**Pillow block bearing unit for a 50 mm shaft**

**Who needs it and why**
- Builders and repairers of conveyors, fans, mixers and farm machines.
- They need one ready-greased unit that bolts to a frame and carries a plain shaft.

**What it fits**
- Shaft: 50 mm, h6, with no keyway, thread or shoulder.
- Base: JIS B 1559 size P310. The axis is 75 mm above a flat frame, with two M16 bolts at 212 mm centres.
- Grease guns for DIN 71412 nipple heads.

**Loads and duty**
- 5 kN radial with 1.5 kN thrust, at 1,500 rpm in either direction, for 10,000 hours.
- 30 kN downward at standstill.
- Some belt drives pull upward, with up to 5 kN.

**Setting and service**
- Welded frames leave the shaft up to 1.5° out of line. The unit must still run and take grease.
- The unit is fixed to the shaft with hand tools from above, after bolting down.
- A worn bearing can be replaced without buying a new housing.

**Environment**
- Dust, rain and splashing; -15 to 80 °C.

**Limits**
- 80 mm along the shaft.
- 170 mm above the frame, where a guard stays on while the unit is greased from the side.
- 7.5 kg.

**Business**
- 20,000 units a year.
- Factory cost of €25 or less.
- Processes and suppliers are open.

## Design

**How much bearing the shaft needs**

I start with life. Ten thousand hours at 1,500 rpm is 900 million turns. With 5 kN radial and 1.5 kN thrust, the equivalent load is about 0.56 × 5 + 1.85 × 1.5 = 5.6 kN. A light ball set for a 50 mm shaft is rated at about 35 kN and would last some 3,000 hours, so it is out.

I take the heavier 310 size: eight 19.05 mm balls on an 80 mm pitch circle. The dynamic rating is 77 × 8^(2/3) × 19.05^1.8 ≈ 62 kN, which gives (62 / 5.6)³ ≈ 1,360 million turns, or 15,000 hours. The static rating is 13.1 × 8 × 19.05² ≈ 38 kN, against the 30 kN asked. Both races have a 9.9 mm radius, 52% of the ball.

**Letting the shaft lie crooked**

A single-row ball bearing in a plain cylindrical seat accepts only a fraction of a degree, and the frame may be 1.5° out. Shimming each foot would cost the fitter time. So the outer ring gets a 110 mm spherical outside, centred in the ball plane, and sits in a matching sphere in the housing. These are the JIS B 1558 insert sizes, so a repairer can buy a replacement insert. The seat is 109.99 mm, and its friction holds the angle until the shaft does.

**Getting a sphere into a closed housing**

A split housing would open easily, but it adds a joint face, screws and boring the halves together. That works against the €25 aim.

I keep the housing in one piece and cast two loading slots into its back face. They are 38 mm high and reach out to a radius of 59.5 mm. The insert goes in edgewise, its 32 mm outer ring in the slots, and then swings a quarter turn. The seat narrows to 106 mm at both edges, 2 mm a side less than the sphere, so no retaining ring is needed. The slots lie at the sides, away from the downward load.

A 3 x 6 mm spring pin in the outer ring stands about 2.2 mm proud in one slot. The ring can tilt 5° but can't spin. It can creep 36° in all before the pin meets a side of the slot.

**Gripping a plain shaft**

An eccentric collar tightens best in one direction of rotation, and this shaft runs both ways. A tapered sleeve and nut add machined pieces. Two M12 x 1.5 set screws are cheapest.

In line along the shaft, the second screw would push the ring's end from 39 to 53 mm, making the unit 85.5 mm deep against the 80 allowed. The ring would no longer pass the seat's mouth either. So both screws sit 28 mm from the ball plane, 62° apart. With each 31° off the top, a straight 6 mm key passes in front of the arch.

If the front leaned 4.5° like the back, the key would have 0.7 mm to spare at the arch's inner edge, and a shaft 1.5° out leans it in by up to 60 × sin 1.5° = 1.6 mm. So the front leans 5.6°, which sets it back 2 mm there.

Screws of the stock 12 mm length would stand 25 + 12 - 34.35 = 2.7 mm out of the turning ring, where a sleeve can catch. These are made 9 mm long and sit flush once tight. About 6 mm of full thread holds each one, and their grip is to be tested.

At 28 N m each screw presses with about 28 / (0.2 × 0.012) = 11.7 kN. Together they push the shaft against the far side with 2 × 11.7 × cos 31° = 20 kN. At a friction of 0.12, that face alone holds 2.4 kN of thrust. Once a turn the 5 kN radial load pulls the shaft away from it, which leaves (20 - 5) × 0.12 = 1.8 kN against the 1.5 kN asked.

**The iron around it**

The housing is grey iron: a 76 mm radius arch on two sloping flanks, with 20 x 35 mm slots in the feet. Scallops of 22.5 mm radius, centred near the bolt's innermost position, clear a washer and spanner. Both faces are sunk round the seat and down to the base. That takes out at least 5,000 mm² × 9 mm × 2, or 0.65 kg.

The underside is raised 3 mm between the feet, except for a 70 x 32 mm pad under the seat. The pad takes the load straight into the frame. Without its support the iron would bend between the feet, at an estimated 80 MPa under 38 kN, against 25 MPa with it. Both figures are still to be tested.

**Grease in, dirt out**

A nipple on the crown would reach 162 mm and leave 8 mm under the guard for the gun. I put it 45° down the shoulder. A straight nipple there would still point up at the guard, and a straight gun would have only 33.5 / sin 45° = 47 mm before it met it. So the nipple is the 45° form, with its head level at 133 mm. That leaves 170 - 133 = 37 mm above the gun's axis, enough for a straight gun 70 mm across. From the nipple a 5 mm passage leads to a 4 mm wide groove round the seat. Two 2 mm holes in the outer ring's upper half carry the grease in between race and seal. At 1.5° of tilt they shift 55 × sin 1.5° = 1.4 mm and stay more than half open.

Each side has a rubber lip, stretched 0.3 mm a side over the inner ring. It leans outward so that old grease can lift it. Outside it, a pressed steel flinger turns with the shaft, its rim about 0.4 mm from the outer ring at the nearest point.

**Making 20,000 a year**

The housing is sand cast crown down, so that its whole outside draws from one half of the mould. The front leans 5.6°, the back 4.5°, and the feet have 1.5° of draft. A core forms the pockets, relief and loading slots. Feet and pad are milled together, then the seat and groove are turned and the port is tapped.

The rings are turned from 100Cr6 bearing tube, hardened, ground and honed. The inner ring is hardened at the race only, so its threaded end stays soft. The cage is moulded in PA6-GF30 and snaps over the balls from one side. Seal cases and flingers are pressed from DC01 strip, and NBR is moulded onto the cases. Balls, pin, set screws and nipple are bought.

**Putting it together**

1. The pin is pressed into the outer ring, and the inner ring is laid off centre in it.
2. The balls go into the crescent, the last with the outer ring sprung slightly oval. Then they are spaced out.
3. The cage snaps on, grease goes in, and seals, flingers and set screws follow.
4. The insert enters the housing edgewise and swings into its seat, grease holes upward.
5. The nipple is screwed in until it is tight and its head points level to the side.

**Check against the brief**

- Shaft and base: the fit is met, with a 50 mm bore, the axis at 75 mm and bolts at 212 mm. The base itself is slimmer than P310's, 65 mm wide and 25 mm high against 75 and 27 mm, which saves iron. That departs from the size asked, so the buyer must agree to it or the base must grow to P310's.
- Life: met by calculation, 15,000 hours.
- 30 kN at standstill: met by calculation, with a 38 kN ball rating. The housing is to be tested.
- 1.5 kN thrust: the balls and screws carry it by calculation; the screws' grip and the housing's seat are to be tested.
- 5 kN upward: about 13 MPa estimated at the loading slots' corners; to be tested.
- 1,500 rpm: the lips run at 5.4 m/s, which suits NBR; heating is to be tested.
- 1.5° out of line with grease flowing: the tilt is met and the grease holes stay more than half open; the flow is to be tested.
- Fixing from above: a straight key reaches both screws. With the shaft 1.5° out, it clears the arch's inner edge by 0.7 + 2 - 1.6 = 1.1 mm as drawn. That face is left as cast, so its tolerance has to be set against this before release; if it takes more, the front must lean further.
- Bearing replaceable: the insert comes out whole, and the inner ring's corner passes the seat's mouth with 1 mm to spare. Each seat is paired with its first insert, so the fit of a replacement is to be tested. A bought insert's grease holes and screws may also sit elsewhere, and have to be compared with this groove and key room.
- Sealing and temperature: to be tested.
- Size: met, 71.5 mm along the shaft and 151 mm high. Gun access under the guard is met by calculation, with the nipple's head level and 37 mm above it; it is to be tried.
- Mass: about 6.4 kg estimated; to be weighed.
- €25: not costed. The one-piece casting, set screws and bought standard parts serve it.

I accept some weak spots. The frame must be flat enough to support the pad; how flat is still to be worked out and told to the fitter. Upward pull should stay below 10 kN. The set screws push the shaft slightly off centre, by up to 0.02 mm with an h6 shaft.

design.py (build123d, millimetres) builds the pieces and their assembly, and ends with product, the parts list, where each made piece names the folder of its shop programs. Its other words: bodies: what moves as one, the first standing still; joins: how the copies of a body hold; joints: a tree, each at 0 in the pose drawn; holds_by: the pair that keeps a setting, or hand, or load; stops: copies that meet at the end of a range; couples: gears, screws, belts and cables; springs: their two ends; order: each copy with the way it comes from, and how far; show: about six seconds of the product at work; stands: false if it is held, hung or bolted down; mounted: what a wall, door or bench holds; comes_out: pulls right out; planet: wheels on a carrier; in_place: wound, tied or threaded where it sits; carries: the load of its use; yearly: how many are made in a year; spec: the ratings, loads, sizes and flows of such a product; turn: leaves its place by turning; aside: pushed off its place meanwhile; fills: oil, gas, sand, potting or vacuum in a vessel, not drawn; tolerances: datums, sizes and fits that matter, by piece.

FILE: design.py
"""Pillow block bearing unit, size 310: a sealed 50 mm ball bearing insert in a two-bolt iron housing."""
from math import acos, asin, atan2, cos, degrees, hypot, radians, sin, sqrt, tan

from build123d import *


# Housing; the shaft lies along x. The back face is like the front, but leans less
axis_height = 75
length, width, foot_height, foot_corner = 275, 65, 25, 8
arch_radius, flank_toe, flank_blend, edge_round = 76, 95, 6, 2
front_lean, back_lean, draft = 5.6, 4.5, 1.5  # the front leans more, to let the screws' key pass with the shaft 1.5 degrees out
bolt_centres, slot_length, slot_width = 212, 35, 20  # JIS B 1559 base P310, for M16 bolts
scallop_centre, scallop_radius = 96, 22.5
recess_radius, seat_width, web_width = 57.5, 31, 42
seat_mouth = 106  # a land at each edge of the seat
leg_gap, leg_lean, pocket_draft, pocket_blend, pocket_round = 146, 12, 4, 2, 1.5
relief_length, relief_height = 144, 3
pad_length, pad_width = 70, 32  # milled with the feet, it takes the load straight down from the seat
loading_width, loading_radius, loading_corner = 38, 59.5, 3  # slots in the back face that let the insert in edgewise; as cast they clear its pin by 2
groove_offset, groove_width, groove_radius = 7, 4, 57  # grease groove round the seat; the outer ring covers it at full tilt
nipple_offset, nipple_angle, nipple_standoff = 6, 45, 0.5
port_thread_depth, port_drill_depth, passage, mouth_chamfer = 8, 11, 5, 0.3

# Insert; its pieces lie about z, with the balls at z = 0 and the screws above them
bore, land, long_end = 50, 68.7, 39  # JIS B 1558 insert UC310; the bore is +0.021/0, for a 50 h6 shaft
short_end = 22
bore_round, land_round = 2, 0.8
outer_width, outer_chamfer, seal_recess = 32, 1.2, 97
sphere = 110  # JIS B 1558 spherical outside
seat = sphere - 0.01  # K7, paired with its insert: friction holds the tilt until the shaft does
pin, pin_length, pin_wall, pin_tip = 3, 6, 0.6, 56.5  # ISO 8752 pin in a loading slot: the outer ring can tilt but not spin
pin_offset, pin_angle = 8.5, 84  # off the slot's middle, so that it stays in the slot as the insert is swung in
ball, ball_count, pitch_circle = 19.05, 8, 80
race_radius, radial_play, outer_bore = 9.9, 0.03, 91.4
seal_shoulder, seal_groove, seal_groove_width, groove_corner = 12, 97.8, 2, 0.4
seal_lead = 30  # the recess opens at this angle to the size of the seal's bead
grease_hole, grease_exit, grease_angles = 2, 10.1, (-35, 35)  # in the unloaded upper half, slanting from the groove to between race and seal; open to 2 degrees of tilt
screw, screw_key, screw_from_end, screw_angles = 12, 6, 11, (0, -62)  # a straight key passes the arch within 45 degrees of the top: both are tightened from above
screw_pitch, screw_length, screw_clear = 1.5, 9, 0.4  # ISO 4029 M12 x 1.5, its point just clear of the bore; made short, to sit flush once tight
cage_back, cage_ring, cage_width, cage_wall, cage_draft, pocket_play = 11, 4, 8, 1.6, 0.75, 0.1
claw_catch, claw_lead, claw_tip = 0.45, 1, 1.2
shut_off = 3  # a pocket has its floor inside the pitch circle and its catches outside, so that both halves of the mould draw straight
case_sheet, case_bore, case_outside, case_height, case_bend = 0.5, 73, 93, 1.8, 1
rubber, rim_play, bead_squeeze, bead_crest = 0.8, 0.2, 0.4, (1.1, 1.6)
pip, pip_circle, pip_count = 2, 84, 8  # left by the mould's pins that hold the case down
lip_stretch, lip_reach, lip_edge, lip_tip = 0.3, 1.8, 0.4, 0.6
flinger_rim, flinger_face, flinger_end, flinger_step = 15.4, 16.6, 21, (86, 82)
flinger_sheet, flinger_bend = 0.6, 0.9
flinger_bore, flinger_tolerance = land - 0.1, 0.05  # press fit; a second hit sizes the sleeve

# Grease nipple, DIN 71412 form B: the head of form A, bent 45 degrees off the shank so that it lies level
nipple_hex, nipple_cone, nipple_neck, nipple_head, nipple_tip, inlet = 11, 8, 4.8, 6.5, 4.6, 1.8
hex_height, neck_span, head_span, nipple_height = 3, (5, 6.2), (7.4, 8.4), 10.5  # the head's are measured from the elbow
elbow_height, elbow_ball, nipple_bend = 6, 9.6, 45
nipple_thread, nipple_pitch, nipple_shank = 10, 1, 5.5  # M10 x 1; it is a taper thread that seals as it jams, drawn straight
check_ball, check_lift, nipple_bore, outlet, duct, spring_z = 2.5, 1.5, 3.4, 2, 2.5, 1.5
spring_outer, spring_wire = 2.6, 0.35  # it presses the ball shut

pitch_radius, ball_step = pitch_circle / 2, 360 / ball_count
inner_arc = pitch_radius - ball / 2 - radial_play / 4 + race_radius  # radii at which the races' arcs are centred
outer_arc = pitch_radius + ball / 2 + radial_play / 4 - race_radius
pocket_radius, claw_mouth = ball / 2 + pocket_play, ball / 2 - claw_catch
catch_z = -sqrt(pocket_radius**2 - claw_mouth**2)
screw_z = long_end - screw_from_end
lip_radius, bead_radius = land / 2 - lip_stretch, seal_groove / 2 + bead_squeeze
lead_length = (bead_radius - seal_recess / 2) / tan(radians(seal_lead))
check_seat_z = nipple_height - 0.4
check_ball_z = check_seat_z - sqrt(check_ball**2 - inlet**2) / 2
spring_length = check_ball_z - sqrt(check_ball**2 - (spring_outer - 2 * spring_wire) ** 2) / 2 - spring_z

ON_BASE = (Align.CENTER, Align.CENTER, Align.MIN)
ball_places = PolarLocations(pitch_radius, ball_count).locations
screw_places = [Rot(0, 0, angle) * Location((0, 0, screw_z), (0, 90, 0)) for angle in screw_angles]
pin_place = Rot(0, 0, pin_angle) * Location((pin_tip - pin_length, 0, -pin_offset), (0, 90, 0))
grease_inlet, grease_outlet = Vector(sphere / 2, 0, groove_offset), Vector(outer_bore / 2, 0, grease_exit)
grease_places = [Rot(0, 0, angle) * Plane(grease_inlet, z_dir=grease_inlet - grease_outlet).location for angle in grease_angles]
insert_place = Location((0, 0, axis_height), (0, -90, 0))
port_place = Pos(-nipple_offset, 0, axis_height) * Rot(nipple_angle, 0, 0) * Pos(0, 0, arch_radius)
elbow = Pos(0, 0, elbow_height) * Rot(nipple_bend, 0, 0)


def housing_profile():
    """Feet, flanks and arch, with a scallop for washer and spanner over each slot."""
    toe = (flank_toe, foot_height - axis_height)
    lean = atan2(toe[1], toe[0]) + acos(arch_radius / hypot(*toe))
    shoulder = (arch_radius * cos(lean), axis_height + arch_radius * sin(lean))
    with BuildPart() as arch:
        with BuildSketch(Plane.YZ):
            with BuildLine():
                Polyline((0, 0), (length, 0), (length, foot_height), (flank_toe, foot_height), shoulder)
                mirror(about=Plane.YZ)
                ThreePointArc(shoulder, (0, axis_height + arch_radius), (-shoulder[0], shoulder[1]))
            make_face()
        extrude(amount=width, both=True)
        with BuildSketch(Plane.XY.offset(foot_height)):
            with GridLocations(0, 2 * scallop_centre, 1, 2):
                Circle(scallop_radius)
        extrude(amount=axis_height + arch_radius, taper=-draft, mode=Mode.SUBTRACT)
        fillet([e for e in arch.edges(Select.NEW) if e.geom_type not in (GeomType.LINE, GeomType.CIRCLE)], edge_round)
        fillet([e for e in arch.edges().filter_by_position(Axis.Z, foot_height, foot_height) if abs(e.center().Y) < scallop_centre], flank_blend)
    return arch.part


def face_pocket():
    """What is sunk into one face: a recess round the insert, and a shallower bay from there down between the legs."""
    with BuildPart() as recess:
        with BuildSketch(Plane.YZ.offset(seat_width / 2)):
            with Locations((0, axis_height)):
                Circle(recess_radius)
        extrude(amount=width / 2, taper=-pocket_draft)
        fillet(recess.edges().sort_by(Axis.X)[0], pocket_blend)
    with BuildPart() as bay:
        with BuildSketch(Plane.YZ.offset(web_width / 2)):
            with Locations((0, -foot_height)):
                Trapezoid(leg_gap + 2 * foot_height * tan(radians(leg_lean)), axis_height + 1.5 * foot_height, 90 - leg_lean, align=(Align.CENTER, Align.MIN))
        extrude(amount=width / 2, taper=-pocket_draft)
        fillet(bay.edges().group_by(Axis.X)[0], pocket_blend)
        add(recess.part)
    return bay.part


def loading_slots():
    """Both slots as one bar across the seat, from the back face to just past the ball plane."""
    with BuildPart() as slots:
        with BuildSketch(Plane.YZ.offset(-pocket_blend)) as outline:
            with Locations((0, axis_height)):
                Circle(loading_radius)
                Rectangle(length, loading_width, mode=Mode.INTERSECT)
            fillet(outline.vertices(), loading_corner)
        extrude(amount=width)
        fillet(slots.edges().group_by(Axis.X)[0], pocket_blend)
    return slots.part


def relief():
    """The underside is raised between the feet, but for a pad under the seat."""
    with BuildPart() as room:
        with BuildSketch(Plane.YZ):
            RectangleRounded(relief_length, 2 * relief_height, pocket_blend)
        extrude(amount=width, both=True)
        with BuildSketch(Plane.XY.offset(relief_height)):
            RectangleRounded(pad_width, pad_length, foot_corner)
        extrude(amount=-2 * relief_height, taper=pocket_draft, mode=Mode.SUBTRACT)
        fillet(room.faces().sort_by(Axis.Z)[-1].inner_wires().edges(), pocket_blend)
    return room.part


def housing_outside():
    """What the pattern forms: the profile between leaning faces, its rounded edges and the bolt slots."""
    with BuildPart() as outside:
        with BuildSketch():
            RectangleRounded(width, length, foot_corner)
        extrude(amount=foot_height, taper=draft)
        with BuildSketch(Plane.XZ):
            with Locations((0, foot_height)):
                Trapezoid(width - 2 * foot_height * tan(radians(draft)), 2 * arch_radius, 90 - front_lean, 90 - back_lean, align=(Align.CENTER, Align.MIN))
        extrude(amount=flank_toe + 2 * flank_blend, both=True)
        add(housing_profile(), mode=Mode.INTERSECT)
        tops = [e for f in outside.faces() if abs(f.normal_at().X) < 1e-6 and f.normal_at().Z > 0.1 for e in f.edges()]
        walls = [e for f in outside.faces() if 0 < f.normal_at().Z < 0.1 and f.vertices().sort_by(Axis.Z)[0].Z < foot_height + 1 for e in f.edges()]
        fillet([e for e in tops if e in walls], edge_round)
        with BuildSketch():
            with GridLocations(0, bolt_centres, 1, 2):
                SlotOverall(slot_length, slot_width, rotation=90)
        extrude(amount=foot_height, taper=-draft, mode=Mode.SUBTRACT)
    return outside.part


def housing_cored():
    """With what the core forms: both pockets, the relief between the feet and the loading slots."""
    with BuildPart() as cored:
        add(housing_outside())
        pocket = face_pocket()
        for turn in (0, 180):
            add(pocket, rotation=(0, 0, turn), mode=Mode.SUBTRACT)
            fillet([e for e in cored.edges(Select.NEW) if e.center().Z > 1], pocket_round)
        add([relief(), loading_slots()], mode=Mode.SUBTRACT)
    return cored.part


def make_housing():
    with BuildPart() as housing:
        add(housing_cored())
        with Locations(insert_place):
            Sphere(seat / 2, mode=Mode.SUBTRACT)
            Cylinder(seat_mouth / 2, web_width, mode=Mode.SUBTRACT)
            with Locations((0, 0, groove_offset)):
                Cylinder(groove_radius, groove_width, mode=Mode.SUBTRACT)
        with Locations(port_place):
            CounterSinkHole(nipple_thread / 2, nipple_thread / 2 + mouth_chamfer, port_thread_depth, 90)
            Hole((nipple_thread - nipple_pitch) / 2, port_drill_depth)
            Hole(passage / 2, arch_radius / 2)
    return housing.part


def make_inner_ring():
    with BuildPart() as ring:
        with BuildSketch(Plane.XZ) as section:
            with Locations((bore / 2, -short_end)):
                Rectangle((land - bore) / 2, short_end + long_end, align=Align.MIN)
            fillet(section.vertices().group_by(Axis.X)[0], bore_round)
            fillet(section.vertices().group_by(Axis.X)[-1], land_round)
            with Locations((inner_arc, 0)):
                Circle(race_radius, mode=Mode.SUBTRACT)
        revolve(axis=Axis.Z)
        with Locations(*[place * Pos(0, 0, land / 2) for place in screw_places]):
            CounterSinkHole(screw / 2, screw / 2 + mouth_chamfer, land / 2, 90)
    return ring.part


def make_outer_ring():
    with BuildPart() as ring:
        with BuildSketch(Plane.XZ) as section:
            Circle(sphere / 2)
            with Locations((outer_bore / 2, 0)):
                Rectangle(sphere, outer_width, align=(Align.MIN, Align.CENTER), mode=Mode.INTERSECT)
            chamfer([v for v in section.vertices() if v.X > seal_groove / 2 and abs(v.Y) > 1], outer_chamfer)
            with Locations((outer_arc, 0)):
                Circle(race_radius, mode=Mode.SUBTRACT)
            with GridLocations(0, seal_shoulder + outer_width / 2, 1, 2):
                Rectangle(seal_recess, outer_width / 2 - seal_shoulder, mode=Mode.SUBTRACT)
            with GridLocations(0, 2 * seal_shoulder + seal_groove_width, 1, 2):
                RectangleRounded(seal_groove, seal_groove_width, groove_corner, mode=Mode.SUBTRACT)
        revolve(axis=Axis.Z)
        with Locations(*[Rot(turn, 0, 0) * Pos(0, 0, outer_width / 2 - lead_length) for turn in (0, 180)]):
            Cone(seal_recess / 2, bead_radius, lead_length, align=ON_BASE, mode=Mode.SUBTRACT)
        with Locations(*grease_places):
            Hole(grease_hole / 2, sphere / 2 - pitch_radius)
        with Locations(pin_place):
            Cylinder(pin / 2, pin_length, align=ON_BASE, mode=Mode.SUBTRACT)
    return ring.part


def make_pin():
    """A slotted spring pin, closed to its hole."""
    with BuildPart() as part:
        with BuildSketch():
            Circle(pin / 2)
            Circle(pin / 2 - pin_wall, mode=Mode.SUBTRACT)
            Rectangle(pin, pin_wall / 2, align=(Align.MIN, Align.CENTER), mode=Mode.SUBTRACT)
        extrude(amount=pin_length)
    return part.part


def spun(corners, radius, thickness, side):
    """Sheet of one thickness about z: one face runs through the corners (r, z), and the metal lies to that side of it."""
    with BuildPart() as sheet:
        with BuildSketch(Plane.XZ):
            with BuildLine():
                FilletPolyline(*corners, radius=radius)
                offset(amount=thickness, side=side)
            make_face()
        revolve(axis=Axis.Z)
    return sheet.part


flinger_corners = [(seal_recess / 2, flinger_rim), (flinger_step[0] / 2, flinger_rim), (flinger_step[1] / 2, flinger_face),
                   (flinger_bore / 2, flinger_face), (flinger_bore / 2, flinger_end)]
case_corners = [(case_bore / 2, 0), (case_outside / 2, 0), (case_outside / 2, case_height)]


def make_flinger():
    return spun(flinger_corners, flinger_bend + flinger_sheet, flinger_sheet, Side.RIGHT)


def make_seal_case():
    """A shallow cup that stiffens the seal; z = 0 lies on the outer ring's shoulder."""
    return spun(case_corners, case_bend + case_sheet, case_sheet, Side.LEFT)


def make_seal_lip():
    """Rubber over the case: a bead that snaps into the outer ring's groove, and a lip that leans outward to let old grease pass. The case's bore stays bare, for the mould's pilot."""
    skin, rim, root, outside = case_sheet + rubber, case_height + rubber, case_bore / 2, seal_recess / 2 - rim_play
    with BuildPart() as lip:
        with BuildSketch(Plane.XZ):
            Polygon((root, case_sheet), (root, 0), (outside, 0), *[(bead_radius, z) for z in bead_crest],
                    (outside, seal_groove_width), (outside, rim), (case_outside / 2 - skin, rim),
                    (case_outside / 2 - rim, skin), (root, skin), (lip_radius + lip_tip, lip_reach + lip_tip),
                    (lip_radius, lip_reach), (lip_radius, lip_reach - lip_edge), align=None)
        revolve(axis=Axis.Z)
        add(make_seal_case(), mode=Mode.SUBTRACT)
        with PolarLocations(pip_circle / 2, pip_count):
            Hole(pip / 2)
    return lip.part


def cage_pocket():
    """The room for a ball at the origin: a floor that is open to the front, and beside it a catch under a window in the back."""
    flare, tip = pocket_radius + ball * tan(radians(cage_draft)), catch_z - claw_lead
    parting = Plane.YZ.rotated((0, -shut_off, 0))
    with BuildPart() as floor:
        with BuildSketch(Plane.XZ):
            with BuildLine():
                CenterArc((0, 0), pocket_radius, 0, 90)
                Polyline((0, pocket_radius), (0, -ball), (flare, -ball), (pocket_radius, 0))
            make_face()
        revolve(axis=Axis.Z)
        split(bisect_by=parting, keep=Keep.BOTTOM)
    with BuildPart() as window:
        with BuildSketch(Plane.XZ):
            with BuildLine():
                Polyline((pocket_radius, 0), (pocket_radius + ball * tan(radians(shut_off)), ball), (0, ball), (0, tip), (claw_mouth + claw_lead / 2, tip), (claw_mouth, catch_z))
                RadiusArc((pocket_radius, 0), (claw_mouth, catch_z), pocket_radius)
            make_face()
        revolve(axis=Axis.Z)
        split(bisect_by=parting)
    return floor.part, window.part


def make_cage():
    """A crown: a ring behind the balls, and for each ball two claws that snap past its middle. The ring's back is cored out between the balls."""
    with BuildPart() as cage:
        with BuildSketch(Plane.XY.offset(cage_back)):
            Circle(pitch_radius + ball)
        extrude(amount=-cage_ring)
        with Locations(*[place * Pos(0, 0, catch_z - claw_lead) for place in ball_places]):
            Cone(pocket_radius + claw_tip, pocket_radius + cage_wall, cage_back - catch_z + claw_lead, align=ON_BASE)
        fillet(cage.edges(Select.NEW).group_by(Axis.Z)[0], cage_wall / 2)
        with BuildSketch(Plane.XZ):
            with Locations((pitch_radius, cage_back)):
                Trapezoid(cage_width, ball, 90 - cage_draft, rotation=180, align=(Align.CENTER, Align.MIN))
        revolve(axis=Axis.Z, mode=Mode.INTERSECT)
        for room in cage_pocket():
            with Locations(*ball_places):
                add(room, mode=Mode.SUBTRACT)
        with BuildSketch(Plane.XY.offset(cage_back)) as hollows:
            Circle(pitch_radius + cage_width / 2 - cage_wall)
            Circle(pitch_radius - cage_width / 2 + cage_wall, mode=Mode.SUBTRACT)
            with Locations(*ball_places):
                Circle(pocket_radius + cage_wall, mode=Mode.SUBTRACT)
            fillet(hollows.vertices(), cage_wall / 2)
        extrude(amount=cage_wall - cage_ring, mode=Mode.SUBTRACT)
        fillet(cage.edges(Select.LAST).group_by(Axis.Z)[0], cage_wall / 3)
    return cage.part


def make_ball(diameter=ball):
    with BuildPart() as part:
        Sphere(diameter / 2)
    return part.part


def make_set_screw():
    """The cup point is at z = 0."""
    with BuildPart() as part:
        Cylinder(screw / 2, screw_length, align=ON_BASE)
        chamfer(part.edges().sort_by(Axis.Z)[0], screw / 6)
        chamfer(part.edges().sort_by(Axis.Z)[-1], screw_pitch / 2)
        Cone(0.3 * screw, 0, screw / 6, align=ON_BASE, mode=Mode.SUBTRACT)
        with BuildSketch(Plane.XY.offset(screw_length)):
            RegularPolygon(screw_key / 2, 6, major_radius=False)
        extrude(amount=-0.8 * screw_key, mode=Mode.SUBTRACT)
    return part.part


def make_nipple():
    """The hexagon stands on z = 0, and the head leans off at the elbow; a ledge in the head's bore holds the spring."""
    with BuildPart() as head:
        with BuildSketch(Plane.XZ):
            Polygon((0, 0), (nipple_cone / 2, 0), (nipple_cone / 2, hex_height), *[(nipple_neck / 2, z) for z in neck_span], *[(nipple_head / 2, z) for z in head_span],
                    (nipple_tip / 2, nipple_height), (0, nipple_height), align=None)
        revolve(axis=Axis.Z)
        Sphere(elbow_ball / 2)
    with BuildPart() as inside:
        with BuildSketch(Plane.XZ):
            Polygon((0, -outlet / 4), (outlet / 2, -outlet / 4), (outlet / 2, spring_z), (nipple_bore / 2, spring_z), (nipple_bore / 2, check_ball_z),
                    (inlet / 2 + 0.3, check_seat_z), (inlet / 2, check_seat_z), (inlet / 2, nipple_height), (0, nipple_height), align=None)
        revolve(axis=Axis.Z)
    with BuildPart() as nipple:
        with BuildSketch():
            RegularPolygon(nipple_hex / 2, 6, major_radius=False, rotation=15)
        extrude(amount=hex_height)
        with BuildSketch(Plane.XZ):
            Polygon((0, -nipple_shank), (nipple_thread / 2 - 0.6, -nipple_shank), (nipple_thread / 2, 0.6 - nipple_shank), (nipple_thread / 2, 0),
                    (nipple_cone / 2, hex_height), (nipple_cone / 2, elbow_height), (0, elbow_height), align=None)
        revolve(axis=Axis.Z)
        with Locations(elbow):
            add(head.part)
            add(inside.part, mode=Mode.SUBTRACT)
        with Locations((0, 0, -nipple_shank)):
            Cylinder(duct / 2, nipple_shank + elbow_height, align=ON_BASE, mode=Mode.SUBTRACT)
    return nipple.part


def make_nipple_spring():
    with BuildPart() as spring:
        Cylinder(spring_outer / 2, spring_length, align=ON_BASE)
        Hole(spring_outer / 2 - spring_wire)
    return spring.part


nipple_place = port_place * Pos(0, 0, nipple_standoff)
head_place = nipple_place * elbow
sides = [insert_place, insert_place * Rot(180, 0, 0)]

if __name__ == "__main__":
    steel_ball, seal_case, seal_lip, flinger, set_screw = make_ball(), make_seal_case(), make_seal_lip(), make_flinger(), make_set_screw()
    assembly = Compound(children=[
        make_housing(),  # Housing-1
        insert_place * make_outer_ring(),  # Outer ring-1
        insert_place * pin_place * make_pin(),  # Anti-rotation pin-1
        insert_place * make_inner_ring(),  # Inner ring-1
        *[insert_place * place * steel_ball for place in ball_places],  # Ball
        insert_place * make_cage(),  # Cage-1
        *[side * Pos(0, 0, seal_shoulder) * seal_case for side in sides],  # Seal case
        *[side * Pos(0, 0, seal_shoulder) * seal_lip for side in sides],  # Seal lip
        *[side * flinger for side in sides],  # Flinger
        *[insert_place * place * Pos(0, 0, bore / 2 + screw_clear) * set_screw for place in screw_places],  # Set screw
        nipple_place * make_nipple(),  # Nipple-1
        head_place * Pos(0, 0, check_ball_z) * make_ball(check_ball),  # Nipple ball-1
        head_place * Pos(0, 0, spring_z) * make_nipple_spring(),  # Nipple spring-1
    ])


def along(place, z):
    return list((place * Pos(0, 0, z)).position)


centre, front, back = [0, 0, axis_height], [-1, 0, 0], [1, 0, 0]
screw_ways = [list(Plane(insert_place * place).z_dir) for place in screw_places]
nipple_way, head_way = Plane(port_place).z_dir, Plane(head_place).z_dir
balls = [f"Ball-{n + 1}" for n in range(ball_count)]
bought_nipple = "grease nipple DIN 71412 B M10x1 taper"
crescent = (outer_bore - land) / 2 - 1  # how far the inner ring lies off centre while the balls go in
pin_swing = [round(pin_angle - 90 + side * degrees(asin((loading_width - pin) / 2 / pin_tip)), 1) for side in (-1, 1)]
cage_ratio = (1 - ball / pitch_circle) / 2
ball_angles = [(n * ball_step + 180) % 360 - 180 for n in range(ball_count)]

product = {
    "name": "Pillow block bearing unit 310",
    "yearly": 20000,
    "pieces": {
        "Housing": {"folder": "housing", "material": "cast iron", "finish": "#27477a paint"},  # EN-GJL-200
        "Outer ring": {"folder": "outer_ring", "material": "bearing steel 100Cr6", "finish": "steel"},
        "Inner ring": {"folder": "inner_ring", "material": "bearing steel 100Cr6", "finish": "steel"},
        "Cage": {"folder": "cage", "material": "PA6-GF30", "finish": "#b9a47a plastic"},
        "Seal case": {"folder": "seal_case", "material": "steel DC01", "finish": "steel"},
        "Seal lip": {"folder": "seal_lip", "material": "rubber NBR", "finish": "black rubber"},
        "Flinger": {"folder": "flinger", "material": "steel DC01", "finish": "blackened steel"},
        "Anti-rotation pin": {"bought": f"spring pin ISO 8752 {pin}x{pin_length}", "material": "spring steel", "finish": "blackened steel"},
        "Ball": {"bought": f"BALL {ball}"},
        "Set screw": {"bought": "cup point set screw ISO 4029 M12x1.5 x 9, 45H, made to length, with locking patch", "material": "alloy steel 42CrMo4", "finish": "blackened steel", "grams": 5,
                      "threads": [{"male": True, "d": screw, "pitch": screw_pitch, "from": [0, 0, 0], "to": [0, 0, screw_length]}]},
        "Nipple": {"bought": bought_nipple, "material": "free-cutting steel 11SMnPb30", "finish": "zinc steel", "grams": 9,
                   "threads": [{"male": True, "d": nipple_thread, "pitch": nipple_pitch, "from": [0, 0, 0], "to": [0, 0, -nipple_shank]}]},
        "Nipple ball": {"bought": bought_nipple, "material": "bearing steel 100Cr6", "finish": "steel"},
        "Nipple spring": {"bought": bought_nipple, "material": "spring steel", "finish": "steel"},
    },
    "bodies": {
        "housing": ["Housing-1", "Nipple-1", "Nipple spring-1"],
        "outer ring": ["Outer ring-1", "Anti-rotation pin-1", "Seal case-1", "Seal case-2", "Seal lip-1", "Seal lip-2"],
        "inner ring": ["Inner ring-1", "Flinger-1", "Flinger-2"],
        "cage": ["Cage-1"],
        **{name.lower(): [name] for name in balls},
        "screw 1": ["Set screw-1"],
        "screw 2": ["Set screw-2"],
        "check ball": ["Nipple ball-1"],
    },
    "joins": [
        ["Anti-rotation pin-1", "Outer ring-1", "press"],
        *[[f"Seal lip-{n}", f"Seal case-{n}", "overmould"] for n in (1, 2)],
        *[[f"Seal lip-{n}", "Outer ring-1", "snap"] for n in (1, 2)],
        *[[f"Flinger-{n}", "Inner ring-1", "press"] for n in (1, 2)],
        *[["Cage-1", name, "snap"] for name in balls],  # the claws only keep the cage on; the balls turn freely in its pockets
    ],
    "joints": [
        {"name": "align", "type": "ball", "on": "housing", "moves": "outer ring", "at": centre, "axis": back,
         "range": {"tilt": [-5, 5], "lean": [-5, 5], "turn": pin_swing}, "holds_by": ["Outer ring-1", "Housing-1"]},
        {"name": "spin", "type": "hinge", "on": "outer ring", "moves": "inner ring", "at": centre, "axis": back},
        {"name": "orbit", "type": "hinge", "on": "outer ring", "moves": "cage", "at": centre, "axis": back},
        *[{"name": f"roll {n + 1}", "type": "hinge", "on": "cage", "moves": balls[n].lower(), "at": along(insert_place * place, 0), "axis": back} for n, place in enumerate(ball_places)],
        # In use the shaft stops each screw, once its cup has bitten in; no shaft is drawn
        *[{"name": f"lock {n + 1}", "type": "screw", "on": "inner ring", "moves": f"screw {n + 1}", "at": [-screw_z, 0, axis_height], "axis": way,
           "pitch": screw_pitch, "range": [-240, 2250], "comes_out": True} for n, way in enumerate(screw_ways)],
        {"name": "grease valve", "type": "slide", "on": "housing", "moves": "check ball", "at": along(head_place, check_ball_z), "axis": list(-head_way),
         "range": [0, check_lift], "holds_by": "load"},
    ],
    "stops": [
        *[{"joint": "align.turn", "at": end, "between": ["Anti-rotation pin-1", "Housing-1"]} for end in pin_swing],
        {"joint": "grease valve", "at": 0, "between": ["Nipple ball-1", "Nipple-1"]},
    ],
    "couples": [
        {"follows": "orbit", "drive": "spin", "ratio": cage_ratio, "between": ["Ball-1", "Outer ring-1"], "friction": True, "planet": True},
        *[{"follows": f"roll {n + 1}", "drive": "spin", "ratio": -cage_ratio * (pitch_circle + ball) / ball, "between": [name, "Inner ring-1"], "friction": True, "planet": True}
          for n, name in enumerate(balls)],
    ],
    "springs": [{"copy": "Nipple spring-1", "from": ["housing", along(head_place, spring_z)], "to": ["check ball", along(head_place, spring_z + spring_length)]}],
    "order": [
        {"put": ["Housing-1"]},
        {"group": "insert", "steps": [
            {"put": ["Outer ring-1"]},
            {"put": ["Anti-rotation pin-1"], "from": list(Plane(insert_place * pin_place).z_dir), "travel": 6},
            {"put": ["Inner ring-1"], "from": front, "travel": 45},
            # The balls lie together in the crescent, the last goes in with the outer ring sprung oval, and then all are spaced out
            *[{"put": [name], "turn": {"at": centre, "axis": back, "angle": angle}, "aside": {"Inner ring-1": [0, 0, -crescent]}, "path": [[0, 0, -4.5], [-55, 0, 0]]}
              for name, angle in sorted(zip(balls, ball_angles), key=lambda pair: -abs(pair[1]))],
            {"put": ["Cage-1"], "from": front, "travel": 45},
            *[step for n, way in ((1, front), (2, back)) for step in (
                {"group": f"seal {n}", "steps": [{"put": [f"Seal case-{n}"]}, {"put": [f"Seal lip-{n}"], "in_place": "poured"}]},  # pressed and cured onto the case
                {"put": [f"@seal {n}"], "from": way, "travel": 30},
                {"put": [f"Flinger-{n}"], "from": way, "travel": 30})],  # its depth is set by the press tool, which stops on the inner ring's end
            *[{"put": [f"Set screw-{n + 1}"], "from": way, "travel": 14} for n, way in enumerate(screw_ways)],
        ]},
        {"put": ["@insert"], "turn": {"at": centre, "axis": [0, 1, 0], "angle": 90}, "from": back, "travel": 95},
        {"put": ["Nipple-1", "Nipple ball-1", "Nipple spring-1"], "from": list(nipple_way), "travel": 10},
    ],
    "show": [
        {"move": {"align.tilt": 5}, "seconds": 0.6},
        {"move": {"align.tilt": 0, "align.lean": -5}, "seconds": 0.6},
        {"move": {"align.lean": 0}, "seconds": 0.4},
        {"move": {"lock 1": -240, "lock 2": -240}, "seconds": 1},
        {"move": {"spin": 720}, "seconds": 3.5, "steady": True},
    ],
    "tolerances": {"Flinger": {"features": [{"at": [flinger_bore / 2, 0, flinger_end - 1], "size": [-flinger_tolerance, flinger_tolerance]}]}},
    "stands": False,
    "mounted": ["Housing-1"],
    "carries": [{"on": ["Inner ring-1"], "newtons": 6000}],
    "fills": [{"in": "Outer ring-1", "of": "grease", "litres": 0.025}],
    "spec": {
        "size": [long_end + width / 2, length, axis_height + arch_radius],
        "grams": 6400,
        "mates": [["Housing-1", "UCP 310"], ["Housing-1", f"holes {bolt_centres}"], ["Inner ring-1", f"shaft {bore} h6"], ["Nipple-1", "DIN 71412 A grease gun"]],
        "work": [{"drive": "spin", "by": "motor", "out": "orbit", "travel": 360 * cage_ratio}],
        "loads": [{"on": "Inner ring-1", "newtons": 38000, "way": [0, 0, -1]}, {"on": "Inner ring-1", "newtons": 9500, "way": back}],  # static rating, and a quarter of it as thrust
        "flows": [{"of": "grease", "bar": 3, "in": along(head_place, nipple_height - 0.1), "out": along(insert_place * Rot(0, 0, ball_step / 2) * Pos(pitch_radius, 0), 0),
                   "open": {"grease valve": check_lift}, "shut": {"grease valve": 0}}],
    },
}
